Subject: Waiter robot for our dining rooms

We run a group of restaurants and are short of hands at peak times. We want a human-shaped waiter robot with a two-tier tray that follows a track from kitchen to table. It should greet guests, speak, show messages on a screen, notice when the dishes have been taken and return by itself. We need 100 a year. It is a middle-priced product: guests see it close up, but it has to earn its keep.

It should stand 1,500 mm tall, pass gangways of 700 mm and turn round within 1.2 m. Two people carry it over steps, so we ask for 55 kg empty. Each tray carries 5 kg and takes a 250 mm plate with an 80 mm glass beside it. Dishes on the lower tray are up to 140 mm high. Guests should find both trays between 550 and 950 mm above the floor. A spilt 300 ml drink must stay on the tray, and both trays must be easy to clean.

Our floors have 30 mm magnetic tape and 125 kHz floor cards. They are tiled and often wet, with ramps of 1:12 and dry door strips up to 4 mm high. We want at least 0.6 m/s. It must slow down for people and table edges.

When someone presses stop, or the power fails, the loaded robot must halt within 0.3 m on level wet tiles, and stay put on a wet ramp. No single stuck contact may keep it driving. When it is off, one person must be able to push it aside with 50 N.

Guests will lean on it: 150 N pressed down on the front edge of a loaded tray must not tip it over.

It has to run an eight-hour shift on one charge. Our chargers are 24 V and are sized for a mean draw of 55 W.

---

**What the dining room asks of the machine**

The groups add up to about 62.6 kg empty: chassis, decks and posts 9, counterweight 9.5, drives and castors 6.5, batteries and cradle 13, electrics 2.5, column and arms 6.5, covers, head and screen 10.8, trays 4.8. Loaded, that is about 710 N. Four cases decide the design:

- 10 kg on the trays, far ahead of the base
- 150 N more on the tray's front edge
- a wet 1:12 ramp, which pulls with 59 N
- both front castors against a 4 mm strip

**Carrying trays in front without falling forward**

1. **The arms are fixed.** Jointed arms would look livelier, but both hands hold one tray frame, so the joints could do little. Each elbow would have to hold 144 N × 0.342 m / 2 = 25 N m all day. Two bent S355 tubes, 25 × 2.5, do it without power. At the cover-screw holes the rated load gives 36 MPa (24,600 N mm / 678 mm³), and a guest leaning on a front corner up to 150 MPa, if one arm takes all of the push.

2. **A steel column carries the arms.** It is a 40 × 40 × 2 square tube on a foot plate, which stands on posts 170 × 144 apart. A leaning guest puts 127 N m into it, or 63 MPa where cable ports cut its front and back. The covers carry no tray load.

3. **A counterweight sits at the tail.** The loaded centre of mass is estimated 17 mm ahead of the body's axis. The front castors touch the floor 152 mm ahead, and the sprung wheels push up with 298 N. What holds the robot down is 710 × 0.135 − 298 × 0.092 = 68 N m, so 188 N on the tray's edge, 364 mm further out, lifts the tail. Without the 9.5 kg block 85 N would do it. Front castors 75 mm further forward could replace the block on a level floor, but would bring the base nearer to guests' feet. It would still end behind the tray's edge, so the 55 kg limit decides against the block. Both batteries also lie at the back. Two steel feet, 7 mm above the floor, catch a harder push.

**Keeping grip on wet tiles and strips**

4. **Two driven wheels and four castors.** The robot turns about the middle of its axle, where the tray corners sweep a circle of 1.01 m. Rigid wheels would be simpler, but with both front castors on a 4 mm strip they would hang 3 mm in the air. Each wheel therefore has a sprung arm with 8 mm of travel each way. It presses with 149 N, and with 115 N at full droop.

5. **The arms lead from a low pivot,** 120 mm behind the axle and 26 mm above the floor. Braking then adds 26/120 = 0.22 of its force to the tyre load.

6. **Motors.** The ramp and about 14 N of rolling drag need 73 N. Two 24 V gear motors of 2.7 N m on 125 mm wheels give 86 N, at 110 rpm or 0.72 m/s. Their gears bear 10 N m, against a peak of 5.6.

7. **The wheel has its own bearings.** Two 6001 bearings in a turned block carry the axle. A jaw coupling passes only torque, so the gearbox shaft takes no wheel load.

8. **Spring-applied brakes** close when current is cut. The pair gives 2 × 3.4 / 0.0625 = 109 N. Wet tiles (friction 0.3) pass 95 N.

**Trays that survive soup**

9. The trays are closed pans, 20 mm deep, formed from 3 mm copolyester. The depth keeps a spilt drink in them on a ramp. The upper one lies on its carrier, where four rubber feet locate it, and lifts out. Three aluminium struts stand in the lower one, so it is wiped in place. Steel sleeves take the clamping force past the plastic, and silicone gaskets seal the holes.

**Seeing, speaking and stopping**

10. Under the chassis are a tape sensor and a card reader. Seven ultrasonic sensors look ahead and about 40 degrees to either side, four infrared sensors in the upper carrier's edge look for table tops and heads, and two in the left forearm watch the dishes. There is no rear sensor, so the robot never reverses.

11. Two 12 V, 22 Ah lead-acid blocks in series match the chargers' 24 V. Each contact of the stop button feeds one of two relays in series, and either relay cuts both drives and closes the brakes. Two buttons on the back, wired in series, release the brakes while both are held, also with the robot switched off.

12. An 8 inch panel in the chest runs the screen, camera, microphone and two loudspeakers.

13. Cables pass through grommets in chassis and decks and climb inside the column. The drive cables hang in a slack bow, so that the arms can move. Leads to the hatch, back and hands end in plugs.

**Making a hundred sets**

- Large covers: vacuum-formed ABS. Injection moulds of this size don't pay at 100 a year. The shapes need draft, and skirt, torso and head are split at the sides.
- Small covers: printed ABS and PETG. Ribs: printed PETG, most of them bonded in, with threaded inserts where screws end in them.
- Plates, decks, carriers and brackets: laser-cut aluminium, bent where needed. Threads go straight into the thick plates.
- Column and arm tubes: sawn or bent steel, welded to laser-cut flanges.
- Swing arms: milled aluminium. Bearing blocks, axles and pins: turned steel.
- Bought: motors with brakes, wheels, castors, couplings, bearings, batteries, switchgear, converters, sensors, screen and fasteners.

**Building it, and getting at the batteries**

1. Weld the cradle to the chassis plate. Add counterweight, castors, clevises, lower posts and both drives.
2. Add decks, boards and switchgear, then the welded column.
3. Lower the plinth over the column. Fit the floor sensors, the tip feet and the skirt's front.
4. Lift in the batteries from behind and strap them down. Close the skirt's back and plug in the hatch.
5. Fit waist, arm tubes, chest, neck, screen and head, then the torso's back.
6. Close the arm covers, bolt on the tray frame, slide on the hands and lay in the upper tray.

To change the batteries, remove the hatch, the skirt's back, its ribs and the strap.

**Check against the brief**

- Height 1,500 mm: met.
- 700 mm gangway: met, 568 mm at the widest.
- Turning within 1.2 m: met, 1.01 m.
- 55 kg empty: missed, about 62.6 kg. The counterweight alone weighs more than the excess. It must go, which leaves 62.6 − 9.5 = 53.1 kg, and front castors further forward must do its work. The longer chassis that they need has 55 − 53.1 = 1.9 kg to spare, on estimated weights, so the robot must be weighed. Grips for two people are missing, and must go on the frame.
- 5 kg a tray: met for strength, 36 MPa in the arm tubes against a yield of 355. Sag to be tested: the lower tray clears the apron by about 10 mm.
- Plate, glass and 140 mm dishes: met. The lower tray has about 370 × 280 mm between its struts and 170 mm of headroom. That leaves 170 − 20 = 150 mm over its rim; hung 10 mm higher, it would leave a 140 mm dish no play there.
- Tray heights: met, floors at 645 and 830 mm.
- Spilt drink: met at rest, by calculation. Each pan holds about 2.4 litres when level, 0.9 facing up or down a 1:12 ramp, 0.7 standing across it and 0.37 askew, with one corner lowest. That last case sets the depth: a pan of 12 mm would hold only 0.37 × (12/20)³ = 0.08 litres there. Slopping over in a hard stop is to be tested.
- Cleaning: met by hand for the upper tray, which lifts out; a dishwasher's hot rinse would warp it. The lower one needs wiping round three struts. That stays open: unless the buyer agrees to it, this tray must lift out too.
- Tape and cards: a sensor for each, to be tested. The aluminium hanger behind the card reader shortens its range; if cards are missed, it must be plastic there.
- 0.6 m/s: met, 0.72 m/s.
- Climbing a wet 1:12 ramp: to be tested. It takes 73 N, and the tyres pass 84 N, or 65 with both wheels in a dip. There they slip, so softer, longer springs must keep at least 130 N on each tyre. The steel feet scrape where the ramp starts (87/12 = 7.3 mm), and must be raised to 8 mm.
- Greeting, speaking, showing messages, noticing that dishes are gone, returning, and slowing for people and table edges: parts fitted, to be tested once the software is written.
- Halt within 0.3 m: to be tested. 95 N on 72 kg gives 0.20 m, and about 0.25 m with both wheels in a dip.
- Holding on the wet ramp: to be tested. The tyres pass 95 N facing downhill and 84 N facing uphill, against 59, but in a dip only 65, which the new springs must raise. Stopping while going down it takes about 0.5 m.
- 4 mm strip: to be tested. It needs about 145 N, against 179 N at the current limit. A floor card on each side of the strip announces it; without one the robot takes it for a touch. A wet strip would defeat it.
- Single stuck contact: met by the two relays. If the first one sticks, the precharge resistor still passes only about 3 W (24² / 4 / 47), too little to overcome the closed brakes. A single release button that stuck would put the drives to sleep but leave the brakes open, so the robot could roll on a ramp. Therefore two are wired in series, one 32 mm above the other, so that one hand holds both and the other is free to push. Through a lead from between them the main board checks both before each start, and doesn't start while one is stuck.
- Pushing with 50 N: to be tested, estimated at 30 N.
- 150 N on the tray's edge: missed facing down a ramp, where about 95 N sets the robot on its two steel feet. On a level floor 188 N is calculated, to be tested. The ramp must set the castors' new place: 75 mm forward won't do, the steel feet must again stand ahead of the castors, and the driven wheels will need more than 8 mm of travel each way, for a ramp's foot and head. The model below still has the counterweight, the short chassis and the 8 mm of travel, and it can't be released with them.
- Eight hours: to be tested. 24 V × 22 Ah = 528 Wh against 440 Wh leaves little for ageing: at 80% capacity it is missed, with 422 Wh. More capacity is needed without more weight, such as lithium cells. The mean draw of 55 W must be measured.
- 24 V charging: not shown. The socket's diode hides the batteries, and many chargers don't start without seeing them. The buyer must name the type; if it is one of these, a relay must replace the diode.
- Cost: not costed; this must be done before release.

Two more weak spots. Copolyester softens near 80 °C, so very hot dishes need a mat, which the model lacks. And when the robot is empty, about 35 N m tips the robot back by 1.5 degrees, until the swing arms meet their stops. The longer chassis must be laid out against this too.

design.py (build123d, millimetres) builds the pieces and their assembly, and ends with product, the parts list, where each made piece names the folder of its shop programs. Its other words: bodies: what moves as one, the first standing still; joins: how the copies of a body hold; joints: a tree, each at 0 in the pose drawn; stops: copies that meet at the end of a range; rolls: how it runs on the floor; springs: their two ends; cables: drawn only; order: each copy with the way it comes from, and how far; show: about six seconds of the product at work; along: threaded on before the wire is fixed; in_place: wound, tied or threaded where it sits; carries: the load of its use; yearly: how many are made in a year; spec: the ratings, loads, sizes and flows of such a product; drives: what moves each axis; tools: tool points with their payload. Part 1 of 5:

FILE: design.py
"""Track-guided waiter robot with a two-tier tray. It faces -y, its left arm is at +x, and it turns about the middle of its axle."""

import functools
import math

from build123d import *


# ---------------------------------------------------------------- skin
# Rows: height, half width, front, back, fullness of the front and of the back (2 is an ellipse)
SKIRT = (
    (12, 284, 266, 317, 3.0, 3.45),
    (100, 277, 260, 309, 3.0, 3.4),
    (170, 266, 252, 297, 2.95, 3.3),
    (260, 249, 242, 274, 2.9, 3.1),
    (346, 230, 228, 246, 2.8, 2.9),
    (420, 210, 213, 220, 2.7, 2.75),
    (500, 191, 194, 196, 2.65, 2.65),
    (580, 177, 173, 177, 2.6, 2.6),
    (660, 170, 157, 165, 2.55, 2.55),
    (738, 168, 151, 158, 2.5, 2.5),
)
TORSO = (
    (726, 165, 148, 155, 2.5, 2.5),
    (790, 165, 148, 154, 2.5, 2.5),
    (850, 164, 148, 151, 2.5, 2.5),
    (960, 157, 145, 141, 2.5, 2.5),
    (1030, 146, 141, 131, 2.45, 2.45),
    (1100, 130, 132, 119, 2.3, 2.3),
    (1150, 115, 120, 106, 2.2, 2.2),
    (1175, 102, 107, 94, 2.1, 2.1),
    (1193, 88, 91, 82, 2, 2),
)
WAIST = (
    (726, 163, 146, 153, 2.5, 2.5),
    (854, 159, 143, 146, 2.5, 2.5),
)
HEM = ((-330, 75), (-260, 75), (-210, 76), (-165, 83), (-115, 96), (-60, 118), (0, 150), (70, 190), (150, 229), (220, 252), (330, 268))  # y, z
WALL = 3
DRAFT = 1.6  # of the halves, from their seam
SEAM = 0.2  # each half stands back so far from the middle
BOND = 0.15  # glue line
SKIRT_TOP, PLINTH_FOOT, BUMPER_TOP, BUMPER_STEP = 738, 12, 40, 15
PLINTH_INSET, PLINTH_LAP = 5.5, 50  # the plinth goes on up inside the skirt
STRIP_Z, STRIP_W, STRIP_T = ((216, 476), (477, 720)), 28, 4  # strips behind the skirt's seams
CLIP_Z, CLIP_Y, CLIP_W, CLIP_FOOT, CLIP_REACH, CLIP_PLAY = (330, 450, 570, 690), 24, 20, 16, 11, 0.6  # clips of the back half, which hook behind the strips
APRON = ((130, 738), (126, 660), (118, 565), (105, 480), (90, 400), (74, 360), (40, 349), (0, 347))  # x, z
APRON_WALL = 1.5
SONAR_Z, SONAR_TURNS, APRON_SONAR_Z = 170, (-47.6, -43.4, -2.7, 2.7, 43.4, 47.6), 503
APRON_SONAR_RISE = 8  # its beam reaches 7 degrees higher; the lower carrier begins at 23
SONAR_D, SONAR_SLEEVE, SONAR_FACE, SONAR_DEEP = 18, 18.5, 21, 22
HATCH_W, HATCH_Z, HATCH_PANEL_Y, HATCH_WALL = 90, (375, 525), 166, 2.5  # service hatch
HATCH_FLANGE_W, HATCH_FLANGE_Z = 112, (329, 578)
SWITCH_Z, SWITCH_HOLE, SOCKET_Z, SOCKET_HOLE = 485, 22.3, 425, 16.2
HATCH_SOCKET, HATCH_PLUG_L, HATCH_NOSE, HATCH_PITCH = (20, 10, 26), 14, 8, 4.2  # the hatch's leads end in a plug
WAIST_FOOT, WAIST_TOP, TORSO_FOOT = WAIST[0][0], WAIST[1][0], 850
SEAL_W, SEAL_T = 10, 4  # foam tape on the waist, which the skirt's rim squeezes by a third
SLIT_Z, SLIT_W, SLIT_H, SLIT_BACK = 767, 184, 6, -122
TORSO_TOP, TORSO_RIM, NECKLINE_Z, NECKLINE = 1193, 1184.5, 1186, (88, 84)  # half width and depth of the neckline
BACK_RIM = 1180.5  # the back slides out under the collar
COLLAR_W, COLLAR_T, YOKE_GAP = 11, 3, 2.5
NECK_D, NECK_TOP, NECK_FLANGE, YOKE_BLEND = 92, 1240, 4, 4
SCREEN_AT, SCREEN_LEAN, WINDOW = (0, -153, 1025), 3, (176, 110)
BEZEL, BEZEL_R, BEZEL_BLEND, BEZEL_BACK = (226, 134), 9, 4, ((120, -68), (100, -68), (60, -112))  # its back edge (x, y) lies inside the torso
BEZEL_PLAY, BEZEL_POST_AT, BEZEL_POST, BEZEL_LUG_T = 0.5, (104, 28), (13, 108), 12  # two posts hold the screen to the chest rib
PANEL, PANEL_EARS = (190, 122, 14), (202, 90)  # 8 inch open-frame touch panel
# The stop button stands on a pod at the back and is struck downward, so that the blow doesn't pitch the robot
STOP_Y, STOP_Z, STOP_LEAN, STOP_HOLE = 165, 1075, 30, 22.25
POD, POD_R, POD_BLEND, POD_FLANGE, POD_FLANGE_T, POD_Z, POD_WAY, POD_PEG, POD_PEG_X = (56, 42), 8, 2, (84, 96), 2.5, 1020, 44, 5, 35
RELEASE_Z, RELEASE_PANEL = (940, 908), 3.3  # while both these buttons are held the brakes are open, and the robot can be pushed
BACK_PLUG, BACK_PLUG_AT = (20, 20, 10), (47, 85, 985)  # the leads of all the back's buttons part here
TUBE_HOLE, SPREADER_H, SPREADER_W = 34, 16, 14
CHEST_RIB_Y, CHEST_RIB_GAP, TORSO_RIB_Y, TORSO_RIB_GAP = -45, 112, 55, 88

# ---------------------------------------------------------------- head, about its centre
HEAD_Z, HEAD_R, HEAD_H = 1353, 151, 126
HEAD_FOOT = -116.5  # the shells are sawn off flat round the neck
CREST_FRONT = ((-105, 26, 141), (-55, 28.5, 145), (0, 31, 147))  # y, half width, top
CREST_BACK = ((0, 31, 147), (17, 29.5, 143), (35, 28, 140.5), (50, 26.5, 139), (62, 25, 137))  # degrees from upright, half width, radius
CREST_ROOT, CREST_R, CREST_NOSE, CREST_BLEND = 60, 8, 5, 4
CAMERA_Z, CAMERA_D, CAMERA = 114, 12, (24, 24, 16)
VISOR_TOP, VISOR_BOTTOM = ((0, 40), (60, 39), (109, 33)), ((0, -70), (55, -62), (107, -42))  # x, z
VISOR_SIDE, VISOR_CORNER, VISOR_LAP, VISOR_WALL, VISOR_BACK = 112, 15, 6, 2, -70
EYE_X, EYE_Z, EYE_D, DOT_PITCH, DOT_D = 51, -9, 56, 12, 7
DOTS = [(i * DOT_PITCH, k * DOT_PITCH) for i in (-1.5, -0.5, 0.5, 1.5) for k in (-1.5, -0.5, 0.5, 1.5) if abs(i) + abs(k) < 3]
EYE_SUNK, EYE_HOLE, MASK_T, GUIDE_T, EYE_POST, EYE_POST_D, EYE_POST_L = 1.3, 50, 6, 2, 15, 6.4, 6
EAR_R, EAR_FACE, EAR_DISC, EAR_RING, EAR_RING_T = 56, 167, 30, 37, 4
EAR_BASE, EAR_SHOULDER, EAR_HOLE, EAR_FLANGE, SPEAKER_SEAT, EAR_MOUTH = 136, 145, 50, 29, 144, (34, 6)
LUG_D = 6  # a lug on the neck of each ear and elbow cap lies in a notch of the front shell
ARCH_R, ARCH_W, ARCH_RISE, ARCH_GAP = 64, 15, 7, 84  # the gap is an angle, at the bottom
HEAD_RIB_Z, HEAD_RIB_Y, HEAD_RIB_R, HEAD_RIB_GAP, HEAD_LAP = 72, 41, 123, 85, 4
HEAD_SCREW_X, FACE_SCREW_X, BRACKET_Y = 95, 26, -27

# ---------------------------------------------------------------- arms
ARM_WALL, ARM_PLAY, ELBOW_PLAY, ARM_TIP = 2.5, 1.2, 0.6, 120
UPPER_ARM = (  # z, inner x, outer x, half depth, edge radius
    (880, 207, 251, 34, 11),
    (925, 205, 250, 35, 11),
    (970, 192, 242, 36, 12),
    (1010, 173, 229, 36, 13),
    (1050, 148, 211, 36, 14),
    (1088, 118, 190, 35, 15),
    (1117, 100, 170, 32, 16),
    (1136, 92, 151, 24, 14),
    (1147, 90, 128, 12, 8),
)
FOREARM = ((-10, 829, 906), (-90, 817, 896), (-170, 811, 885), (-250, 808, 876), (-338, 808, 871))  # y, underside, top
FOREARM_X, FOREARM_R = (207, 250), 11
ELBOW_Z, ELBOW_R, ELBOW_X, ELBOW_FACE, ELBOW_DISC, ELBOW_SPIGOT = 874, 45, (206, 262), 268, 35, 25
HAND_X, HAND_Y, HAND_Z, HAND_R = (206, 251), (-434, -338.3), (807, 872), 14
WRIST_WAY, WRIST_WAY_D, WRIST_PLUG_AT, HAND_SLOT = (222, 820), 11, (218, -374, 815.5), 4.5  # way of the tray sensors' lead
PAD_Y, PAD_Z, PAD = -320, 840, (28, 44)  # wrist pads
TUBE_D, TUBE_WALL, TUBE_BEND = 25, 2.5, 50
COLUMN, SHOULDER, SHOULDER_T, SHOULDER_SCREWS = 40, 70, 6, [(sx * 26, sy * 26) for sx in (-1, 1) for sy in (-1, 1)]
SHOULDER_X = COLUMN / 2 + SHOULDER_T  # where the flange of an arm bears on the column
TUBE_X, TUBE_Z, SHOULDER_Z = 228, 848, 1110
TUBE_PATH = ((SHOULDER_X + 1, 0, SHOULDER_Z), (145, 0, SHOULDER_Z), (TUBE_X, 0, 949), (TUBE_X, 0, TUBE_Z), (TUBE_X, -424, TUBE_Z))
ARM_SCREW_Z, FOREARM_SCREW_Y, HAND_SCREW_Y = (918, 1040), (-130, -290), -416
TRAY_SCREW_Y, TRAY_BAR_L, TRAY_BAR_HEAD, TRAY_BAR_FLATS = (-358, -392), 80, (25, 4), 21
# Each dish sensor looks from the left forearm across its tray: its face, and the way that it looks
DISH_SENSORS = (((206, -166, 812), (-1, -1, -1)), ((200, -156, 868), (-1, -1, 0)))
DISH_SENSOR, DISH_SEAT, ELBOW_PLUG, ELBOW_PLUG_AT = (10, 16), (14, 16), (8, 20, 6), [(x, -80, 872) for x in (218, 228)]

# ---------------------------------------------------------------- trays, about their centre
TRAY_Y, TRAY, TRAY_CORNER, TRAY_DEEP, TRAY_T = -342, (450, 348), 15, 23, 3  # 20 deep inside: a spilt drink stays in also askew on a ramp
PAN, PAN_CORNER, PAN_R, PAN_DRAFT = (400, 304), 12, 3, 8  # the hollow of a tray, at its rim
ARM_CUT_X = 205  # the upper tray's rim is cut back along the arms
CARRIER, CARRIER_Z, CARRIER_T, CARRIER_RIM, WINDOW_R = (410, 312), (634, 819), 8, 24, 16
CARRIER_EAR_X, CARRIER_EAR_Y, SPINE_W, CARRIER_BACK = 240, (-408, -346), 44, 36
BUFFER_D, BUFFER_T = 2 * WINDOW_R - 2, 5  # the upper tray's feet drop into the corners of the carrier's windows
BUFFERS = [(sx * (CARRIER[0] / 2 - CARRIER_RIM - WINDOW_R), sy * (CARRIER[1] / 2 - rim - WINDOW_R)) for sx in (-1, 1) for sy, rim in ((-1, CARRIER_RIM), (1, CARRIER_BACK))]
STRUT_X, STRUT_T, STRUT_W, STRUT_R, STRUT_Y = 189, 10, 40, 3, (-337, -393)  # middle of its foot and of its head
BACK_STRUT_Y, BACK_STRUT_W, STRUT_SCREWS, BACK_STRUT_SCREWS = -204, 84, (-6, 10), (-30, 30)
SLEEVE, SLEEVE_HOLE = (7, 4.3, 5), 7.5  # the struts are screwed down on sleeves that pass through the lower tray
GASKET_T, GASKET_LAP, GASKET_Z = 2.5, 0.5, CARRIER_Z[0] + CARRIER_T + TRAY_T  # their feet squeeze a gasket on it by a fifth
STRUT_Z = CARRIER_Z[0] + CARRIER_T + SLEEVE[2]
STRUT_H = CARRIER_Z[1] - STRUT_Z
SADDLE, SADDLE_V = (24, 58), 19
SADDLE_Z = CARRIER_Z[1] + CARRIER_T
SADDLE_H = TUBE_Z - TUBE_D / math.sqrt(2) + SADDLE_V / 2 - SADDLE_Z
CUP_Y, CUP = -430, (52, 64, 132)
TRAY_SENSOR, TRAY_SENSOR_X, TRAY_SENSOR_Y = (20, 8, 12), 110, -470  # four lie flush in the upper carrier's edge: two look ahead, one to each side

# ---------------------------------------------------------------- frame
CHASSIS_Z, CHASSIS_T, CHASSIS_W, CHASSIS_Y, CHASSIS_R = 100, 8, 506, (-240, 290), 160
CHASSIS_TOP = CHASSIS_Z + CHASSIS_T
POST_AF, POST_L, POST_TAP, DECK_T = 17, 215, 20, 6
POSTS = [(sx * 85, sy * 72) for sx in (-1, 1) for sy in (-1, 1)]
MID_Z = CHASSIS_TOP + POST_L + DECK_T  # upper faces of the decks
TOP_Z = MID_Z + POST_L + DECK_T
DECK_LIP, DECK_BEND, RIB_H, RIB_LIFT = 28, 9, 24, 4
MID_DECK = ((125, -190), (125, -165), (162, -128), (162, 110), (128, 222), (98, 222), (98, 84))
TOP_DECK = ((100, -138), (100, -115), (125, -90), (125, 110), (100, 156))
# Ribs: underside, half length, inner edge, screw x and y
FRONT_RIBS = ((MID_Z + RIB_LIFT, *MID_DECK[0], 109), (TOP_Z + RIB_LIFT, *TOP_DECK[0], 80))
BACK_RIBS = ((MID_Z, 124, 203, 112, 212), (TOP_Z, 100, 136, 88, 145))
PLINTH_RIBS, PLINTH_RIB_H = ((CHASSIS_TOP, 105, -220, 74, -229), (CHASSIS_TOP, 132, 266, 120, 275)), 14
BACK_SCREW_TURN = 23
FOOT, FOOT_T = ((34, 60), (68, 87), (100, 87), (100, 56), (72, 22)), 6  # one of four toes, which reach the posts
COLUMN_WALL, COLUMN_Z = 2, TOP_Z + FOOT_T
CAP_D, CAP_T, CAP_SCREWS = 84, 6, [(sx * 30, sy * 10) for sx in (-1, 1) for sy in (-1, 1)]
CAP_Z = NECK_TOP - NECK_FLANGE - CAP_T
COLUMN_PORTS = (610, SLIT_Z, 950, 1065)  # cable ways
TAB, TAB_Z, TAB_FRONT_X, TAB_BACK_X = (266, 24, 4), (890, 1025), 123, 100
WAIST_PLATE, WAIST_PLATE_Z, WAIST_SCREW_Y, SPOKE, WAIST_RIB = (60, 170, 4), 793, 72, (30, 14), (80, 126)
BRACKET_T, BRACKET_BEND, BRACKET_W = 5, 7.5, 76  # head bracket
GROMMET_HOLE, TRUNK_HOLE = 20, 28
CHASSIS_GROMMETS, MID_GROMMETS, TOP_GROMMETS = ((118, 5), (-118, 5), (0, -110)), ((118, -55), (-118, -55), (0, -66)), ((-100, 0),)

# ---------------------------------------------------------------- bought units, by their data sheets
PLANETARY_GEAR_MOTOR_D = 42  # gearbox diameter
PLANETARY_GEAR_MOTOR_MOTOR = 41.8  # motor diameter
PLANETARY_GEAR_MOTOR_GEAR = 50  # gearbox length, longer with each stage
PLANETARY_GEAR_MOTOR_CAN = 67  # motor length behind it
PLANETARY_GEAR_MOTOR_BRAKE = 20  # spring-applied brake's length behind the motor
PLANETARY_GEAR_MOTOR_ENC = 14  # encoder's length behind the brake
PLANETARY_GEAR_MOTOR_SHAFT = 8  # shaft diameter
PLANETARY_GEAR_MOTOR_FLAT = 7  # shaft thickness at the flat
PLANETARY_GEAR_MOTOR_CUT = 16  # length of the flat
PLANETARY_GEAR_MOTOR_E = 22  # shaft length from the front face
PLANETARY_GEAR_MOTOR_BOSS = 25  # centring boss diameter
PLANETARY_GEAR_MOTOR_BH = 2.5  # centring boss height
PLANETARY_GEAR_MOTOR_PCD = 32  # bolt circle
PLANETARY_GEAR_MOTOR_N = 4  # tapped holes
PLANETARY_GEAR_MOTOR_MS = 4  # thread of the holes
PLANETARY_GEAR_MOTOR_DEEP = 8  # depth of the holes

SWIVEL_CASTOR_PLATE_D = 75  # wheel diameter
SWIVEL_CASTOR_PLATE_W = 25  # tread width
SWIVEL_CASTOR_PLATE_H = 100  # total height, floor to plate top
SWIVEL_CASTOR_PLATE_PL = 60  # plate length
SWIVEL_CASTOR_PLATE_PW = 60  # plate width
SWIVEL_CASTOR_PLATE_PT = 2  # plate thickness
SWIVEL_CASTOR_PLATE_HX = 48  # bolt holes apart, along the plate's length
SWIVEL_CASTOR_PLATE_HY = 48  # bolt holes apart, along its width
SWIVEL_CASTOR_PLATE_HOLE = 6.2  # bolt hole
SWIVEL_CASTOR_PLATE_OFF = 24  # axle behind the swivel axis
SWIVEL_CASTOR_PLATE_HUB = 30  # hub length, between the fork's legs
SWIVEL_CASTOR_PLATE_AXLE = 8  # riveted axle
SWIVEL_CASTOR_PLATE_T = 2  # fork sheet thickness
SWIVEL_CASTOR_PLATE_RACE = 40  # diameter of the swivel bearing
SWIVEL_CASTOR_PLATE_RH = 8  # height of the swivel bearing

COUPLING_D = 25  # outside diameter
COUPLING_L = 30  # length in all
COUPLING_HUB = 10  # length of a hub, without its jaws
COUPLING_CORE = 13  # diameter inside the jaws
COUPLING_GAP = 0.5  # between a jaw's tip and the other hub
COUPLING_SCREW = 8  # clamp screw, from the axis

RIVET_NUT_D = 4  # thread
RIVET_NUT_BODY = 5.9  # body diameter
RIVET_NUT_HEAD = 6.9  # head diameter
RIVET_NUT_HT = 0.5  # head thickness
RIVET_NUT_L = 10.5  # whole length before setting
RIVET_NUT_TL = 4.5  # threaded length, at the far end
RIVET_NUT_NECK = 4.7  # bore of the thin-walled neck

FLANGED_BUSH_BORE = 10  # shaft diameter
FLANGED_BUSH_OD = 12  # housing bore
FLANGED_BUSH_L = 10  # length in all, flange included
FLANGED_BUSH_FLANGE = 18  # flange diameter
FLANGED_BUSH_T = 1  # flange thickness
FLANGED_BUSH_CH = 0.8  # length of the lead-in outside

EXTERNAL_CIRCLIP_T = 1  # ring thickness
EXTERNAL_CIRCLIP_LUG = 3.3  # height of the lugs, across the ring
EXTERNAL_CIRCLIP_B = 1.8  # ring's width opposite the gap
EXTERNAL_CIRCLIP_HOLE = 1.5  # plier holes
EXTERNAL_CIRCLIP_WIDE = 3.0  # width of a lug, along the ring
EXTERNAL_CIRCLIP_GROOVE = 9.6  # groove diameter
EXTERNAL_CIRCLIP_GAP = 2.4  # gap between the lugs, fitted

INTERNAL_CIRCLIP_T = 1.2  # ring thickness
INTERNAL_CIRCLIP_LUG = 4.8  # height of the lugs, across the ring
INTERNAL_CIRCLIP_B = 2.9  # ring's width opposite the gap
INTERNAL_CIRCLIP_HOLE = 2  # plier holes
INTERNAL_CIRCLIP_GROOVE = 29.4  # groove diameter
INTERNAL_CIRCLIP_GAP = 5.4  # gap between the lugs, fitted

HEXAGON_STANDOFF_MALE_M = 3  # both threads, major diameter
HEXAGON_STANDOFF_MALE_PITCH = 0.5  # thread pitch
HEXAGON_STANDOFF_MALE_L = 8  # length of the hexagon, the height that it gives
HEXAGON_STANDOFF_MALE_STUD = 6  # stud length
HEXAGON_STANDOFF_MALE_AF = 5.5  # width across flats
HEXAGON_STANDOFF_MALE_DEPTH = 6  # female thread depth

EMERGENCY_STOP_D = 22  # threaded body in the hole
EMERGENCY_STOP_COLLAR = 29.5  # collar diameter
EMERGENCY_STOP_COLLAR_H = 11  # collar height
EMERGENCY_STOP_HEAD = 40  # mushroom head diameter
EMERGENCY_STOP_HEAD_H = 19  # head height
EMERGENCY_STOP_RISE = 39  # head's top above the panel, without a key
EMERGENCY_STOP_TRAVEL = 5  # travel to the latch
EMERGENCY_STOP_KEY_D = 0  # lock barrel in the head, 0 for twist release
EMERGENCY_STOP_PANEL = 2  # panel thickness that it is drawn for
EMERGENCY_STOP_MAX_PANEL = 5  # thickest panel
EMERGENCY_STOP_NUT = 29  # fixing ring diameter
EMERGENCY_STOP_NUT_H = 6  # fixing ring height
EMERGENCY_STOP_DEEP = 47  # depth behind the panel's front, without solder tabs
EMERGENCY_STOP_BLOCK_W = 10  # width of one contact block
EMERGENCY_STOP_BLOCK_L = 38  # length of the contact blocks
EMERGENCY_STOP_BLOCKS = 2  # contact blocks side by side
EMERGENCY_STOP_SCREW = 5.5  # head of a terminal screw, turned from behind (0: solder tabs)
EMERGENCY_STOP_TERM_W = 0  # solder tab's width (0: screw terminals)
EMERGENCY_STOP_TERM_T = 0  # solder tab's thickness
EMERGENCY_STOP_TERM_L = 0  # solder tab's length

CIRCULAR_GX_RING = 3  # pins on the circle
CIRCULAR_GX_MID = 0  # pins in the middle, 0 or 1
CIRCULAR_GX_PC = 7.6  # pins' circle
CIRCULAR_GX_PIND = 2  # pin diameter
CIRCULAR_GX_THREAD = 16  # thread, pitch 1 mm
CIRCULAR_GX_FRONT = 11.5  # from the panel's back to the front end
CIRCULAR_GX_FLANGE = 19  # flange diameter
CIRCULAR_GX_FT = 2.5  # flange thickness
CIRCULAR_GX_REAR = 16  # diameter behind the flange
CIRCULAR_GX_BACK = 7.5  # from the panel's back to the insert's end
CIRCULAR_GX_CUP = 4.5  # length of the solder cups
CIRCULAR_GX_L = 23.5  # length overall
CIRCULAR_GX_INSIDE = 13.2  # bore for the plug
CIRCULAR_GX_NUT = 18  # nut across flats
CIRCULAR_GX_NUTT = 2  # nut thickness

SPEAKER_D = 40  # outside diameter
SPEAKER_H = 5.5  # depth over all
SPEAKER_RIM = 2.6  # width of the gasket on the rim
SPEAKER_RIM_H = 0.7  # gasket thickness
SPEAKER_TRAY = 3  # basket depth, rim to floor
SPEAKER_FLOOR = 32.6  # diameter of the basket's floor
SPEAKER_CUP = 17  # magnet cup diameter
SPEAKER_VENT = 3.5  # vents in the floor

# ---------------------------------------------------------------- running gear
WHEEL_D, TYRE_W, HUB_W, TRACK = 125, 30, 32, 476
AXLE_Y = -60  # ahead of the loaded centre of mass, so that the sprung wheels take weight off the front castors
AXLE_Z, AXLE_D, KEY, KEY_L, KEY_DEEP = WHEEL_D / 2, 12, 4, 20, 2.5  # key DIN 6885
MOTOR_PILOT, MOTOR_PCD, SHAFT_D, SHAFT_FLAT = PLANETARY_GEAR_MOTOR_BOSS, PLANETARY_GEAR_MOTOR_PCD, PLANETARY_GEAR_MOTOR_SHAFT, PLANETARY_GEAR_MOTOR_FLAT
MOTOR_PLUG = (PLANETARY_GEAR_MOTOR_D / 2 + 2, 0, -PLANETARY_GEAR_MOTOR_GEAR - PLANETARY_GEAR_MOTOR_CAN - PLANETARY_GEAR_MOTOR_BRAKE - PLANETARY_GEAR_MOTOR_ENC / 2)
# Along the axle, outward from the gearbox's face
SWING_T, SWING_FLOOR, SWING_BORE, SWING_HALF = 35, 5, 42, (30, 25)
COUPLING_AT = 10
COLLAR_AT = COUPLING_AT + COUPLING_L
BEARING_D, BEARING_W, BEARING_AT, SPACER_L, SPACER_D = 28, 8, COLLAR_AT + 3, 5, 16  # bearing 6001
OUTER_BEARING_AT = BEARING_AT + BEARING_W + SPACER_L
CIRCLIP_AT = OUTER_BEARING_AT + BEARING_W
HUB_AT = CIRCLIP_AT + SPACER_L
BLOCK_FROM, BLOCK_TO, BLOCK_FLANGE, BLOCK_FLANGE_T, BLOCK_NOSE, BLOCK_LIP, BLOCK_PCD = 25, HUB_AT - 1, 64, 4, 38, 24, 54
BLOCK_LIP_AT = COLLAR_AT + 1
CIRCLIP_GROOVE = (INTERNAL_CIRCLIP_GROOVE, 1.3)  # DIN 472, 28
AXLE_FROM, AXLE_TO = COLLAR_AT - COUPLING_HUB, HUB_AT + HUB_W - 0.5
KEY_AT = HUB_AT + HUB_W / 2
MOTOR_X = TRACK / 2 - KEY_AT
SWING_X = MOTOR_X + SWING_T / 2
# The arms lead from a low pivot: braking presses the tyres down by 0.22 of its force, and driving takes no more than that off them
PIVOT_AFT, PIVOT_Z, PIVOT_R, PIVOT_D, BUSH_D, SWING = 120, 26, 14, FLANGED_BUSH_BORE, FLANGED_BUSH_OD, 3.8  # the wheel moves 8 each way
PIVOT_Y = AXLE_Y + PIVOT_AFT
SPRING_AFT, SEAT_END, SEAT_Z, SEAT_HOLE = 50, 68, (-SWING_HALF[1], -3), 18  # the spring's seat, from the axle
POCKET_D, SPRING_SUNK = 26, 6  # a pocket in the seat centres the spring, and one below it meets the stop pad
SPRING_D, SPRING_WIRE, SPRING_COILS, SPRING_FREE = 24, 3, 7, 64  # 223 N as fitted: with the drive's own weight 149 N on the tyre, and 115 N in a dip of 8
SPRING_L = CHASSIS_Z - AXLE_Z - SEAT_Z[1] + SPRING_SUNK
GUIDE_D, GUIDE_L, STOP_PAD_T, BUMP_AHEAD = 12, 70, 2, 15
STOP_WASHER = (24, 13, 2.5)  # ISO 7089, M12: it lies on the guide's head and carries the whole stop pad
STOP_PAD_Z = CHASSIS_Z - GUIDE_L + STOP_WASHER[2]
CLEVIS_T, CLEVIS_IN, CLEVIS_L = 4, 37.6, 40
CLEVIS_SCREWS, CLEVIS_DOWELS, DOWEL = ((-7, -11), (7, 11)), ((7, -12), (-7, 12)), (4, 12)  # the dowels set the wheel's direction
DOWEL_SLOT = (6, DOWEL[0] + 0.05)  # for the second dowel: it points at the first, and takes up the scatter of their distance
PIN_HEAD, PIN_L, PIN_GROOVE = (20, 3), 50, (EXTERNAL_CIRCLIP_GROOVE, 1.1)  # DIN 471, 10
PIN_WASHER_GAP = 1  # a wave washer under the head takes up the tolerance of the bent clevis
WHEEL_NOTCH_X, WHEEL_NOTCH_L = MOTOR_X + SWING_T - 2, 122
CASTORS = [(sx * x, y) for x, y in ((140, -176), (170, 214)) for sx in (-1, 1)]  # as far into the plinth's corners as they can swivel
CASTOR_Z, CASTOR_HOLES = SWIVEL_CASTOR_PLATE_H, [(sx * SWIVEL_CASTOR_PLATE_HX / 2, sy * SWIVEL_CASTOR_PLATE_HY / 2) for sx in (-1, 1) for sy in (-1, 1)]
WEIGHT, WEIGHT_Y, WEIGHT_SCREWS = (190, 80, 80), 250, ((-50, 256), (50, 256))  # the chassis is heavy at the back, against the overhang of the trays
TIP_FEET, TIP_FOOT, TIP_GAP = ((90, -230), (-90, -230)), (24, 10, 90), 7  # they clear door strips and ramps, and land before the plinth if someone leans on a tray

# ---------------------------------------------------------------- electrics
BATTERY, BATTERY_Y, TERMINAL = (181, 77, 167), (125.5, 202.5), (72, 22)
POLE, BOOT, BOOT_BORE = (14, 5), (20, 12, 5), 13.5  # a boot is stretched over each pole and its lug
CRADLE_T, CRADLE_WALL, CRADLE_Y = 3, 40, sum(BATTERY_Y) / 2
BATTERY_PLAY, BATTERY_PAD, PAD_SQUEEZE = 1.5, (140, 40, 5), 1.5  # the strap presses a foam pad on the batteries
BATTERY_Z = CHASSIS_TOP + CRADLE_T
# The strap is of plastic, so that it can't bridge the poles. It hangs from the middle deck, where its screws lie open once the skirt's back is off
STRAP_W, STRAP_T, STRAP_BEAM, STRAP_LEG_X, STRAP_END_X = 44, 8, 24, 96, 122
STRAP_Z = BATTERY_Z + BATTERY[2] + BATTERY_PAD[2] - PAD_SQUEEZE
STRAP_SCREWS = [(sx * 112, CRADLE_Y + sy * 12) for sx in (-1, 1) for sy in (-1, 1)]
HANGER_T, HANGER_W, HANGER_FLANGE, HANGER_Z, HANGER_Y = 2, 90, 65, 46, (-240, -96)  # aluminium, so that it leaves the tape's field alone
HANGER_SCREWS = [(sx * 56, y) for sx in (-1, 1) for y in (-200, -112)]
TAPE_SENSOR, TAPE_SENSOR_Y, READER, READER_Y, SENSOR_SCREW_X = (160, 24, 20), -228, (80, 70, 16), -145, 28
BOARD_T, STANDOFF_H = 1.6, HEXAGON_STANDOFF_MALE_L
BOARD_Z = MID_Z + STANDOFF_H
MAIN_BOARD, MAIN_AT, MAIN_HOLES = (180, 90), (0, -132), (136, 48)
DRIVER_BOARD, DRIVER_X, DRIVER_HOLES = (44, 70), 136, (34, 60)
# Where the plugs stand on their boards
MAIN_ROW = {"power": -81, "battery": -67, "relay 1": -53, "stop": -40.5, "relay 2": -28, "release": -18, "charge": -10, "eye 1": 1, "eye 2": 15, "light": 26, "dish 1": 35, "dish 2": 45, "tray 1": 56, "tray 2": 68, "screen": 79}
MAIN_PLUGS = {**{name: (x, 37) for name, x in MAIN_ROW.items()}, "left": (83, 0), "right": (-83, 0), "left brake": (83, 20), "right brake": (-83, 20), "tape": (83, -22), "card": (-83, -22),
              **{f"sonar {k}": (14 * (k - 4), -37) for k in range(1, 8)}}
DRIVER_PLUGS = {"power": (0, 27), "motor": (0, -26), "encoder": (17, -16), "logic": (17, 9)}
RAIL_L, RAIL_SCREW_X, RAIL_H, MODULE_W, MODULE = 212, 95, 7.5, 18, (80, 62)  # rail EN 60715, 35 x 7.5
MODULE_X = {name: (MODULE_W + 1) * k for k, name in enumerate(("diode", "charge", "standby", "fuse", "breaker", "guard", "logic", "relay 1", "precharge", "relay 2", "block"), -5)}
CONVERTER, CONVERTER_Y, CONVERTER_SCREW_X = (74, 50, 22), (-98, 98), 44
RADIO, RADIO_X, RADIO_SCREW_Y = (30, 50, 10), 100, 31

INSERT_D, INSERT_L, BOSS_D, COUNTERBORE = 5, 8, 12, 8.6  # heat-set inserts M4
CLEAR = {3: 3.4, 4: 4.5, 5: 5.5, 6: 6.6, 8: 9}
SUNK_HEAD, LEAD_IN = 2.24, 0.5
ON, UNDER = (Align.CENTER, Align.CENTER, Align.MIN), (Align.CENTER, Align.CENTER, Align.MAX)
UP, DOWN, FRONT, BACK, LEFT, RIGHT = (0, 0, 1), (0, 0, -1), (0, -1, 0), (0, 1, 0), (1, 0, 0), (-1, 0, 0)
SIDES = (1, -1)  # left, right


# ================================================================ features
def at(point, way=UP):
    """A place whose z axis points the given way."""
    return Plane(origin=point, z_dir=way).location


def along(place, distance):
    return place * Pos(0, 0, distance)


def way_of(place):
    return Plane(place).z_dir


def bore(places, d, depth, over=0):
    """Holes that go in from each place, against its z axis, and start so far over it."""
    with Locations(*[along(place, over) for place in places]):
        Cylinder(d / 2, depth + over, align=UNDER, mode=Mode.SUBTRACT)


def blind(places, d, depth, drill=None):
    """Drilled holes with the drill's point; a tapped one has its tap drill go on beyond the thread."""
    core, end = drill or (d, depth)
    bore(places, d, depth)
    with Locations(*[along(place, -end) * Rot(180, 0, 0) for place in places]):
        Cone(core / 2, 0, 0.3 * core, align=ON, mode=Mode.SUBTRACT)
    if drill:
        bore(places, core, end)


def countersink(places, m, depth):
    """For a screw ISO 10642."""
    head, shank = SUNK_HEAD * m, CLEAR[m]
    with Locations(*places):
        add(turned((0, 1), (head + 2, 1), (shank, (shank - head) / 2), (shank, -depth), (0, -depth)), mode=Mode.SUBTRACT)


def holes(spots, d):
    with Locations(*spots):
        Circle(d / 2, mode=Mode.SUBTRACT)


def insert_seats(places):
    bore(places, INSERT_D, INSERT_L + 2, 1)


def pegs(places, d, length):
    return [place * Solid.make_cylinder(d / 2, length, Plane((0, 0, -length))) for place in places]


def block(xs, ys, zs):
    return Solid.make_box(*(abs(b - a) for a, b in (xs, ys, zs)), Plane((min(xs), min(ys), min(zs))))


def turned(*profile):
    """A solid of revolution about z, from corners (diameter, z)."""
    return Solid.revolve(Face(Wire.make_polygon([(d / 2, 0, z) for d, z in profile])), 360, Axis.Z)


def both_sides(half):
    return [*half, *[(-x, y) for x, y in reversed(half) if x]]


def folded(plane, line, t, radius=None):
    """The section of bent sheet along a middle line; the inside radius is one thickness unless it is given."""
    radius = radius or t
    points = [Vector(point) for point in line]
    ways = [(b - a).normalized() for a, b in zip(points, points[1:])]
    normals = [Vector(-way.Y, way.X) for way in ways]
    mitres = [normals[0], *((a + b) / (1 + a.dot(b)) for a, b in zip(normals, normals[1:])), normals[-1]]
    with BuildSketch(plane) as section:
        with BuildLine():
            for side in SIDES:
                radii = [radius if side * a.cross(b).Z > 0 else radius + t for a, b in zip(ways, ways[1:])]
                FilletPolyline(*[p + m * (side * t / 2) for p, m in zip(points, mitres)], radius=radii)
            for k in (0, -1):
                Line(points[k] + mitres[k] * (t / 2), points[k] - mitres[k] * (t / 2))
        make_face()
    return section.sketch


# ================================================================ sculpted bodies
@functools.cache
def curvatures(rows):
    """Second derivatives of the natural spline through the rows."""
    steps = [b[0] - a[0] for a, b in zip(rows, rows[1:])]
    rates = [[(v - u) / h for u, v in zip(a[1:], b[1:])] for a, b, h in zip(rows, rows[1:], steps)]
    bends = [[0.0] * len(rates[0]) for _ in rows]
    for _ in range(30):
        for k in range(1, len(rows) - 1):
            p, q = steps[k - 1], steps[k]
            bends[k] = [(6 * (b - a) - p * m - q * n) / (2 * (p + q)) for a, b, m, n in zip(rates[k - 1], rates[k], bends[k - 1], bends[k + 1])]
    return bends


def blend(rows, where):
    """The sizes between two rows."""
    k = max([0] + [i for i, row in enumerate(rows[:-1]) if row[0] <= where])
    h, bends = rows[k + 1][0] - rows[k][0], curvatures(rows)
    t = (where - rows[k][0]) / h
    return [(1 - t) * a + t * b + h * h / 6 * (((1 - t) ** 3 - 1 + t) * m + (t**3 - t) * n) for a, b, m, n in zip(rows[k][1:], rows[k + 1][1:], bends[k], bends[k + 1])]


def skin(rows, z, turn, inset=0):
    """A point of the skin, so many degrees round from the front toward +x, and the way that it faces."""

    def point(z, turn):
        half, front, back, n_front, n_back = blend(rows, z)
        x, y = math.sin(math.radians(turn)), -math.cos(math.radians(turn))
        deep, n = (front, n_front) if y < 0 else (back, n_back)
        r = (abs(x / half) ** n + abs(y / deep) ** n) ** (-1 / n)
        lean = math.tan(math.radians(DRAFT)) * abs(r * y) * (r * x / half) ** 5
        return Vector(r * x - lean, r * y, z)

    out = (point(z, turn + 0.01) - point(z, turn - 0.01)).cross(point(z + 1, turn) - point(z - 1, turn)).normalized()
    level = Vector(out.X, out.Y)
    return point(z, turn) - level * (inset / level.length**2), out


def on_skin(rows, z, turn, inset=0):
    point, out = skin(rows, z, turn)
    return at(point - out * inset, out)


def arc(rows, z, inset, side, seam=0):
    """Half a section: side -1 is the front, 1 the back."""
    points = [skin(rows, z, 90 + 90 * side + turn / 2, inset)[0] for turn in range(-180, 181, 15)]
    for k in (0, -1):
        points[k] = Vector(points[k].X, side * seam, z)
    return Edge.make_spline(points, parameters=list(range(len(points))))


def levels(rows, z0, z1):
    count = max(3, round((z1 - z0) / (40 if rows == SKIRT else 16)))
    return [z0 + (z1 - z0) * k / count for k in range(count + 1)]


def ring(rows, z, inset):
    return Wire([arc(rows, z, inset, side) for side in SIDES])


def hull(rows, z0, z1, inset=0):
    return Solid.make_loft([ring(rows, z, inset) for z in levels(rows, z0, z1)])


def half_shell(rows, z0, z1, side, outer=0, inner=WALL):
    sections = []
    for z in levels(rows, z0, z1):
        a, b = (arc(rows, z, inset, side, SEAM) for inset in (outer, inner))
        sections.append(Wire([a, Edge.make_line(a @ 1, b @ 1), b, Edge.make_line(b @ 0, a @ 0)]))
    return Solid.make_loft(sections)


def under_hem(rise=0):
    line = Edge.make_spline([(-400, y, blend(HEM, y)[0] + rise) for y in range(HEM[0][0], HEM[-1][0] + 1, 30)])
    corners = [line @ 1, Vector(-400, HEM[-1][0], -50), Vector(-400, HEM[0][0], -50), line @ 0]
    return Solid.extrude(Face(Wire([line, *map(Edge.make_line, corners, corners[1:])])), (800, 0, 0))


def limb(sections):
    """A loft through rounded rectangles: plane, width, height, radius."""
    wires = []
    for plane, w, h, r in sections:
        outline = Wire.make_rect(w, h)
        wires.append(plane * outline.fillet_2d(r, outline.vertices()))
    return Solid.make_loft(wires)


def ball(inset=0):
    """The head's flattened ball."""
    rim = Edge.make_ellipse(HEAD_R - inset, HEAD_H - inset, Plane.YZ, start_angle=-90, end_angle=90)
    return Solid.revolve(Face(Wire([rim, Edge.make_line(rim @ 1, rim @ 0)])), 360, Axis.Z)


def on_ball(x, y, z, inset=0):
    """The point of the ball whose coordinate that is None has to be found, and the way that it faces."""
    a, b = HEAD_R - inset, HEAD_H - inset
    rest = a * math.sqrt(1 - ((x or y or 0) / a) ** 2 - (z / b) ** 2)
    point = Vector(rest, y, z) if x is None else Vector(x, -rest, z)
    return point, Vector(point.X / a**2, point.Y / a**2, z / b**2).normalized()


def stations(line):
    """Planes across a line of points and normals: y points out of the skin."""
    planes = []
    for k, (point, out) in enumerate(line):
        ahead = line[min(k + 1, len(line) - 1)][0] - line[max(k - 1, 0)][0]
        across = out.cross(ahead).normalized()
        planes.append(Plane(point, across, across.cross(out)))
    return planes


def spreader(room, z, face, end, gap):
    """A bar from wall to wall of a shell, with a leg at each end that reaches to y = face."""
    way = math.copysign(1, end - face)
    with BuildPart() as bar:
        add(room)
        add(block((-200, 200), (face, end), (z - SPREADER_H / 2, z + SPREADER_H / 2)), mode=Mode.INTERSECT)
        add(block((-gap, gap), (face - way, end - way * SPREADER_W), (z - SPREADER_H, z + SPREADER_H)), mode=Mode.SUBTRACT)
    return bar.part


# ================================================================ plinth and skirt
SONARS = [on_skin(SKIRT, SONAR_Z, turn) for turn in SONAR_TURNS]
APRON_SONAR = at(on_skin(SKIRT, APRON_SONAR_Z, 0, -APRON_WALL - BOND - 1).position, Vector(FRONT).rotate(Axis.X, -APRON_SONAR_RISE))
BACK_SCREWS = [on_skin(SKIRT, row[0] + RIB_H / 2, 180 + s * BACK_SCREW_TURN) for row in BACK_RIBS for s in SIDES]
HATCH_SCREWS = [on_skin(SKIRT, row[0] + RIB_H / 2, 180, -HATCH_WALL - BOND) for row in BACK_RIBS]
BACK_INSERTS = [along(place, -WALL - 0.4) for place in BACK_SCREWS] + [along(place, -HATCH_WALL - BOND - WALL - 0.4) for place in HATCH_SCREWS]
FRONT_INSERTS = [at((s * x, y, z + RIB_H / 2), BACK) for z, _, y, x in FRONT_RIBS for s in SIDES]
PLINTH_INSERTS = [at((s * x, y, z), DOWN) for z, _, _, x, y in PLINTH_RIBS for s in SIDES]
RIB_SCREWS = [at((s * x, y, z + RIB_H)) for z, _, _, x, y in BACK_RIBS for s in SIDES]


def plinth_body(inset, foot, top):
    """The bumper band, its step, and the wall above it."""
    low = BUMPER_TOP - inset / 4
    band = Solid.make_loft([ring(SKIRT, foot, inset), ring(SKIRT, low, inset), ring(SKIRT, low + BUMPER_STEP, inset + PLINTH_INSET)], ruled=True)
    return band.fuse(hull(SKIRT, low + BUMPER_STEP, top, inset + PLINTH_INSET))


def make_plinth():
    top = HEM[-1][1] + PLINTH_LAP
    with BuildPart() as plinth:
        add(plinth_body(0, PLINTH_FOOT, top))
        add(plinth_body(WALL, PLINTH_FOOT - 1, top + 1), mode=Mode.SUBTRACT)
        add(under_hem(PLINTH_LAP), mode=Mode.INTERSECT)
    return plinth.part


def make_skirt_front():
    with BuildPart() as skirt:
        add(half_shell(SKIRT, HEM[0][1] - 10, SKIRT_TOP, -1))
        add(under_hem(), mode=Mode.SUBTRACT)
        bore([*SONARS, APRON_SONAR], SONAR_D, 10, 2)
    return skirt.part


def hatch_outline(grow=0):
    with BuildSketch(Plane.XZ) as outline:
        with Locations((0, sum(HATCH_Z) / 2)):
            RectangleRounded(HATCH_W + 2 * grow, HATCH_Z[1] - HATCH_Z[0] + 2 * grow, 12 + grow)
    return outline.sketch


def make_skirt_back():
    with BuildPart() as skirt:
        add(half_shell(SKIRT, blend(HEM, 0)[0] - 10, SKIRT_TOP, 1))
        add(under_hem(), mode=Mode.SUBTRACT)
        extrude(hatch_outline(), amount=400, dir=BACK, mode=Mode.SUBTRACT)
        bore(BACK_SCREWS + HATCH_SCREWS, CLEAR[4], 10, 2)
    return skirt.part


def make_seam_strip(k):
    """Half its width is bonded in the skirt's front; the back slides over the other half"""
    z0, z1 = STRIP_Z[k]
    ends = [point + out * (side * way * STRIP_W) for (point, out), way in zip([skin(SKIRT, z, 90) for z in (z0, z1)], SIDES) for side in SIDES]
    with BuildPart() as strip:
        add(hull(SKIRT, z0 - 10, z1 + 10, WALL + BOND))
        with BuildSketch(Plane.XZ):
            Polygon(*[(corner.X, corner.Z) for corner in ends], align=None)
        extrude(amount=STRIP_W / 2, both=True, mode=Mode.INTERSECT)
        add(hull(SKIRT, z0 - 10, z1 + 10, WALL + BOND + STRIP_T), mode=Mode.SUBTRACT)
    return strip.part


def clip_place(side, z):
    """On the inside of the skirt's back; x points away from the seam."""
    point, out = skin(SKIRT, z, side * (90 + math.degrees(math.atan2(CLIP_Y, blend(SKIRT, z)[0]))))
    return Plane(point - out * (WALL + BOND), Vector(BACK) - out * out.Y, out).location


CLIPS = [clip_place(s, z) for s in SIDES for z in CLIP_Z]


def make_seam_clip():
    """A foot, and a finger with a lead-in"""
    half, groove = CLIP_FOOT / 2, STRIP_T + CLIP_PLAY
    tip, back = -half - CLIP_REACH, -groove - STRIP_T
    with BuildPart() as clip:
        with BuildSketch(Plane.XZ):
            Polygon((half, 0), (-half, 0), (-half, -groove), (tip + CLIP_REACH / 2, -groove), (tip, back + STRIP_T / 2), (tip, back), (half, back), align=None)
        extrude(amount=CLIP_W / 2, both=True)
    return clip.part


def apron_outline():
    with BuildSketch(Plane.XZ) as outline:
        with BuildLine():
            edge = Spline(*both_sides(APRON))
            Polyline(edge @ 1, (-APRON[0][0], SKIRT_TOP + 20), (APRON[0][0], SKIRT_TOP + 20), edge @ 0)
        make_face()
    return outline.sketch


def make_apron():
    with BuildPart() as apron:
        add(half_shell(SKIRT, APRON[-1][1] - 10, SKIRT_TOP, -1, -APRON_WALL - BOND, -BOND))
        extrude(apron_outline(), amount=400, dir=FRONT, mode=Mode.INTERSECT)
        bore([APRON_SONAR], SONAR_D, 10, 2)
    return apron.part


def make_hatch():
    z0, z1 = HATCH_FLANGE_Z
    with BuildPart() as flange:
        add(half_shell(SKIRT, z0 - 10, z1 + 10, 1, -HATCH_WALL - BOND, -BOND))
        with BuildSketch(Plane.XZ):
            with Locations((0, (z0 + z1) / 2)):
                RectangleRounded(HATCH_FLANGE_W, z1 - z0, 16)
        extrude(amount=-400, mode=Mode.INTERSECT)
    with BuildPart() as hatch:
        extrude(Pos(0, HATCH_PANEL_Y - HATCH_WALL) * hatch_outline(-0.6), amount=200, dir=BACK)
        add(hull(SKIRT, z0, z1, -HATCH_WALL / 2), mode=Mode.INTERSECT)
        add(flange.part)
        extrude(Pos(0, HATCH_PANEL_Y) * hatch_outline(-0.6 - HATCH_WALL), amount=200, dir=BACK, mode=Mode.SUBTRACT)
        bore([SWITCH_AT], SWITCH_HOLE, 5)
        bore([SOCKET_AT], SOCKET_HOLE, 5)
        bore(HATCH_SCREWS, CLEAR[4], 6, 2)
    return hatch.part


SWITCH_AT, SOCKET_AT = (at((0, HATCH_PANEL_Y, z), BACK) for z in (SWITCH_Z, SOCKET_Z))

def rib(z, half, edge, height, inset):
    """A bar that follows the inside of a shell."""
    with BuildPart() as bar:
        add(hull(SKIRT, z, z + height, inset + BOND))
        add(block((-half, half), (edge, math.copysign(400, edge)), (z - 1, z + height + 1)), mode=Mode.INTERSECT)
    return bar.part


def make_plinth_rib(k):
    with BuildPart() as bar:
        add(rib(*PLINTH_RIBS[k][:3], PLINTH_RIB_H, PLINTH_INSET + WALL))
        insert_seats(PLINTH_INSERTS[2 * k : 2 * k + 2])
    return bar.part


def make_front_rib(k):
    with BuildPart() as bar:
        add(rib(*FRONT_RIBS[k][:3], RIB_H, WALL))
        insert_seats(FRONT_INSERTS[2 * k : 2 * k + 2])
    return bar.part


def make_back_rib(k):
    with BuildPart() as bar:
        add(rib(*BACK_RIBS[k][:3], RIB_H, WALL))
        insert_seats([*BACK_INSERTS[2 * k : 2 * k + 2], BACK_INSERTS[4 + k]])
        bore(RIB_SCREWS[2 * k : 2 * k + 2], CLEAR[4], RIB_H)
    return bar.part


# ================================================================ waist, torso and neck
SCREEN = Plane(SCREEN_AT, (1, 0, 0), (0, -math.cos(math.radians(SCREEN_LEAN)), math.sin(math.radians(SCREEN_LEAN))))
PANEL_AT = along(SCREEN.location, -WALL)
PANEL_BOSSES = [at((sx * PANEL_EARS[0] / 2, sy * PANEL_EARS[1] / 2, 2 - WALL - PANEL[2]), DOWN) for sx in SIDES for sy in SIDES]
BEZEL_POSTS = [at((s * BEZEL_POST_AT[0], BEZEL_POST_AT[1], -BEZEL_POST[1]), DOWN) for s in SIDES]
SCREEN_INSERTS = [SCREEN.location * place for place in PANEL_BOSSES + BEZEL_POSTS]
BEZEL_SCREWS = [along(place, BEZEL_LUG_T) for place in SCREEN_INSERTS[4:]]
CHEST_INSERTS = [at((s * TAB_FRONT_X, COLUMN / 2, z), BACK) for z in TAB_Z for s in SIDES]
TUBE_HOLES = [at((s * 150, 0, SHOULDER_Z - 2), (s, 0, 0)) for s in SIDES]
TORSO_SCREWS = [at((s * TAB_BACK_X, COLUMN / 2 + TAB[2] + 20, z), BACK) for z in TAB_Z for s in SIDES]
WAIST_SCREWS = [at((0, s * WAIST_SCREW_Y, WAIST_PLATE_Z + SPOKE[1])) for s in SIDES]
NECK_SCREWS = [at((x, y, NECK_TOP + BRACKET_T)) for x, y in CAP_SCREWS]
STOP_AT = Pos(0, STOP_Y, STOP_Z) * Rot(-STOP_LEAN, 0, 0) * Rot(0, 0, 90)
RELEASES = [on_skin(TORSO, z, 180) for z in RELEASE_Z]
POD_WAY_AT, *POD_PEGS = (at((x, blend(TORSO, POD_Z)[2] - WALL - 2, POD_Z), FRONT) for x in (0, POD_PEG_X, -POD_PEG_X))


def slit(grow=0):
    with BuildSketch(Plane.XZ.offset(-SLIT_BACK)) as outline:
        with Locations((0, SLIT_Z)):
            SlotOverall(SLIT_W + 2 * grow, SLIT_H + 2 * grow)
    return outline.sketch


def make_waist():
    """One ring, which laps inside the skirt and the torso."""
    with BuildPart() as waist:
        add(hull(WAIST, WAIST_FOOT, WAIST_TOP))
        add(hull(WAIST, WAIST_FOOT - 1, WAIST_TOP + 1, WALL), mode=Mode.SUBTRACT)
        extrude(slit(BOND), amount=50, mode=Mode.SUBTRACT)
    return waist.part


def make_waist_seal():
    with BuildPart() as seal:
        add(hull(WAIST, SKIRT_TOP - SEAL_W, SKIRT_TOP, -SEAL_T))
        add(hull(WAIST, SKIRT_TOP - SEAL_W - 1, SKIRT_TOP + 1), mode=Mode.SUBTRACT)
    return seal.part


def make_waist_rib(side):
    """An arc on the inside of the waist, with a spoke to the column's plate."""
    heights = WAIST_PLATE_Z, WAIST_PLATE_Z + SPOKE[1]
    with BuildPart() as bar:
        add(block((-WAIST_RIB[0], WAIST_RIB[0]), (side * WAIST_RIB[1], side * 200), heights))
        add(block((-SPOKE[0] / 2, SPOKE[0] / 2), (side * (WAIST_SCREW_Y - 12), side * 200), heights))
        add(hull(WAIST, heights[0] - 10, heights[1] + 10, WALL + BOND), mode=Mode.INTERSECT)
        bore(WAIST_SCREWS, CLEAR[4], SPOKE[1])
    return bar.part


def make_waist_lens():
    with BuildPart() as lens:
        extrude(slit(), amount=50)
        add(hull(WAIST, SLIT_Z - 10, SLIT_Z + 10, -0.5), mode=Mode.INTERSECT)
    return lens.part


def neckline(grow=0):
    with BuildSketch(Plane.XZ) as outline:
        with Locations((0, NECKLINE_Z)):
            Ellipse(NECKLINE[0] + grow, NECKLINE[1] + grow)
    return outline.sketch


def collar_point(turn):
    """Down the neckline in front, and level behind."""
    low, high = NECKLINE_Z - NECKLINE[1], NECKLINE_Z
    for _ in range(20 * (abs(turn) < 90)):
        z = (low + high) / 2
        within = math.hypot(skin(TORSO, z, turn)[0].X / NECKLINE[0], (NECKLINE_Z - z) / NECKLINE[1]) < 1
        low, high = (low, z) if within else (z, high)
    return skin(TORSO, high, turn)


def round_the_neck(across, out, w, h):
    """A bead along the collar's line, moved so far across it and out of the skin."""
    places = [plane.location * Pos(across, out) for plane in stations([collar_point(turn) for turn in range(-190, 181, 10)])[1:-1]]
    with BuildPart() as bead:
        path, guide = (Wire([Edge.make_spline([(place * Pos(0, rise)).position for place in places], periodic=True, parameters=list(range(len(places) + 1)))]) for rise in (0, h))
        with BuildSketch(Plane(places[0])):
            RectangleRounded(w, h, 1)
        sweep(path=path, binormal=guide)
    return bead.part


def torso_half(side):
    with BuildPart() as half:
        add(half_shell(TORSO, TORSO_FOOT + SEAM, TORSO_RIM if side < 0 else BACK_RIM, side))
        bore(TUBE_HOLES, TUBE_HOLE, 50)
    return half.part


def bezel_outline(grow=0):
    with BuildSketch(Plane.XZ) as outline:
        with Locations((0, SCREEN_AT[2])):
            RectangleRounded(BEZEL[0] + 2 * grow, BEZEL[1] + 2 * grow, BEZEL_R + grow)
    return outline.sketch


def make_torso_front():
    with BuildPart() as torso:
        add(torso_half(-1))
        extrude(neckline(), amount=200, dir=FRONT, mode=Mode.SUBTRACT)
        extrude(bezel_outline(BEZEL_PLAY), amount=200, dir=FRONT, mode=Mode.SUBTRACT)
    return torso.part


def make_torso_back():
    with BuildPart() as torso:
        add(torso_half(1))
        bore(RELEASES, STOP_HOLE, 2 * WALL, 1)
        bore([POD_WAY_AT], POD_WAY, 4 * WALL, 2 * WALL)
        bore(POD_PEGS, POD_PEG + 2 * BOND, 3 * WALL, WALL)
        bore(TORSO_SCREWS, COUNTERBORE, 0, 160)
    return torso.part


def pod_body(wall):
    with BuildPart() as body:
        with BuildSketch(Plane.XY.offset(-wall)):
            RectangleRounded(POD[1] - 2 * wall, POD[0] - 2 * wall, POD_R - wall)
        extrude(amount=-POD_FLANGE[1] - 10)
        if not wall:
            fillet(body.faces().sort_by(Axis.Z)[-1].edges(), POD_BLEND)
    return body.part


def make_stop_pod():
    """About the button's seat. Its flange is bonded to the torso's back, where two pegs place it"""
    heights, to_seat = (POD_Z - POD_FLANGE[1], POD_Z + POD_FLANGE[1]), STOP_AT.inverse()
    with BuildPart() as pod:
        add(to_seat * hull(TORSO, *heights, -POD_FLANGE_T - BOND))
        with BuildSketch(Plane(to_seat * Plane.XZ.location)):
            with Locations((0, POD_Z)):
                RectangleRounded(*POD_FLANGE, 2 * POD_R)
        extrude(amount=-200, mode=Mode.INTERSECT)
        add(pod_body(0))
        add(pod_body(WALL), mode=Mode.SUBTRACT)
        add(to_seat * hull(TORSO, *heights, -BOND), mode=Mode.SUBTRACT)
        add(pegs([to_seat * place for place in POD_PEGS], POD_PEG, WALL + 2))
        bore([Location()], STOP_HOLE, WALL)
    return pod.part


def make_screen_bezel():
    """About the middle of its face; its walls run level into the torso."""
    to_face = SCREEN.location.inverse()
    with BuildPart() as bezel:
        add(to_face * Solid.extrude(bezel_outline().face(), (0, -200, 0)))
        split(bisect_by=Plane.XY, keep=Keep.BOTTOM)
        fillet(bezel.faces().sort_by(Axis.Z)[-1].edges(), BEZEL_BLEND)
        hollow = to_face * Solid.extrude(bezel_outline(-WALL).face(), (0, -200, 0))
        add(hollow.split(Plane.XY.offset(-WALL), Keep.BOTTOM), mode=Mode.SUBTRACT)
        add(to_face * Solid.extrude(Face(Wire.make_polygon([(x, y, 900) for x, y in both_sides([(BEZEL_BACK[0][0], 10), *BEZEL_BACK])])), (0, 0, 250)), mode=Mode.SUBTRACT)
        with BuildSketch():
            RectangleRounded(*WINDOW, 2)
        extrude(amount=-WALL, mode=Mode.SUBTRACT)
        add(pegs(PANEL_BOSSES, BOSS_D - 1, PANEL[2] - 1))
        with Locations(*BEZEL_POSTS):
            Box(BEZEL_POST[0], BEZEL_POST[0], BEZEL_POST[1] - WALL + 1, align=UNDER)
        insert_seats(PANEL_BOSSES + BEZEL_POSTS)
    return bezel.part


def torso_room(z):
    return hull(TORSO, z - SPREADER_H, z + SPREADER_H, WALL + BOND)


def make_chest_rib(k):
    with BuildPart() as bar:
        add(spreader(torso_room(TAB_Z[k]), TAB_Z[k], COLUMN / 2, CHEST_RIB_Y, CHEST_RIB_GAP))
        insert_seats(CHEST_INSERTS[2 * k : 2 * k + 2])
        if k:  # lugs for the posts of the screen
            with Locations(*[SCREEN.location * Pos(s * BEZEL_POST_AT[0], BEZEL_POST_AT[1] - 8, -BEZEL_POST[1]) for s in SIDES]):
                Box(BEZEL_POST[0] + 3, 30, BEZEL_LUG_T, align=UNDER)
            bore(BEZEL_SCREWS, CLEAR[4], BEZEL_LUG_T)
    return bar.part


def make_torso_rib(k):
    with BuildPart() as bar:
        add(spreader(torso_room(TAB_Z[k]), TAB_Z[k], COLUMN / 2 + TAB[2], TORSO_RIB_Y, TORSO_RIB_GAP))
        bore(TORSO_SCREWS[2 * k : 2 * k + 2], COUNTERBORE, 0, 30)
        bore(TORSO_SCREWS[2 * k : 2 * k + 2], CLEAR[4], 22)
        bore([along(place, TAB[2] + 4) for place in CHEST_INSERTS[2 * k : 2 * k + 2]], COUNTERBORE + 1, 5)  # room for the heads of the chest's screws
    return bar.part
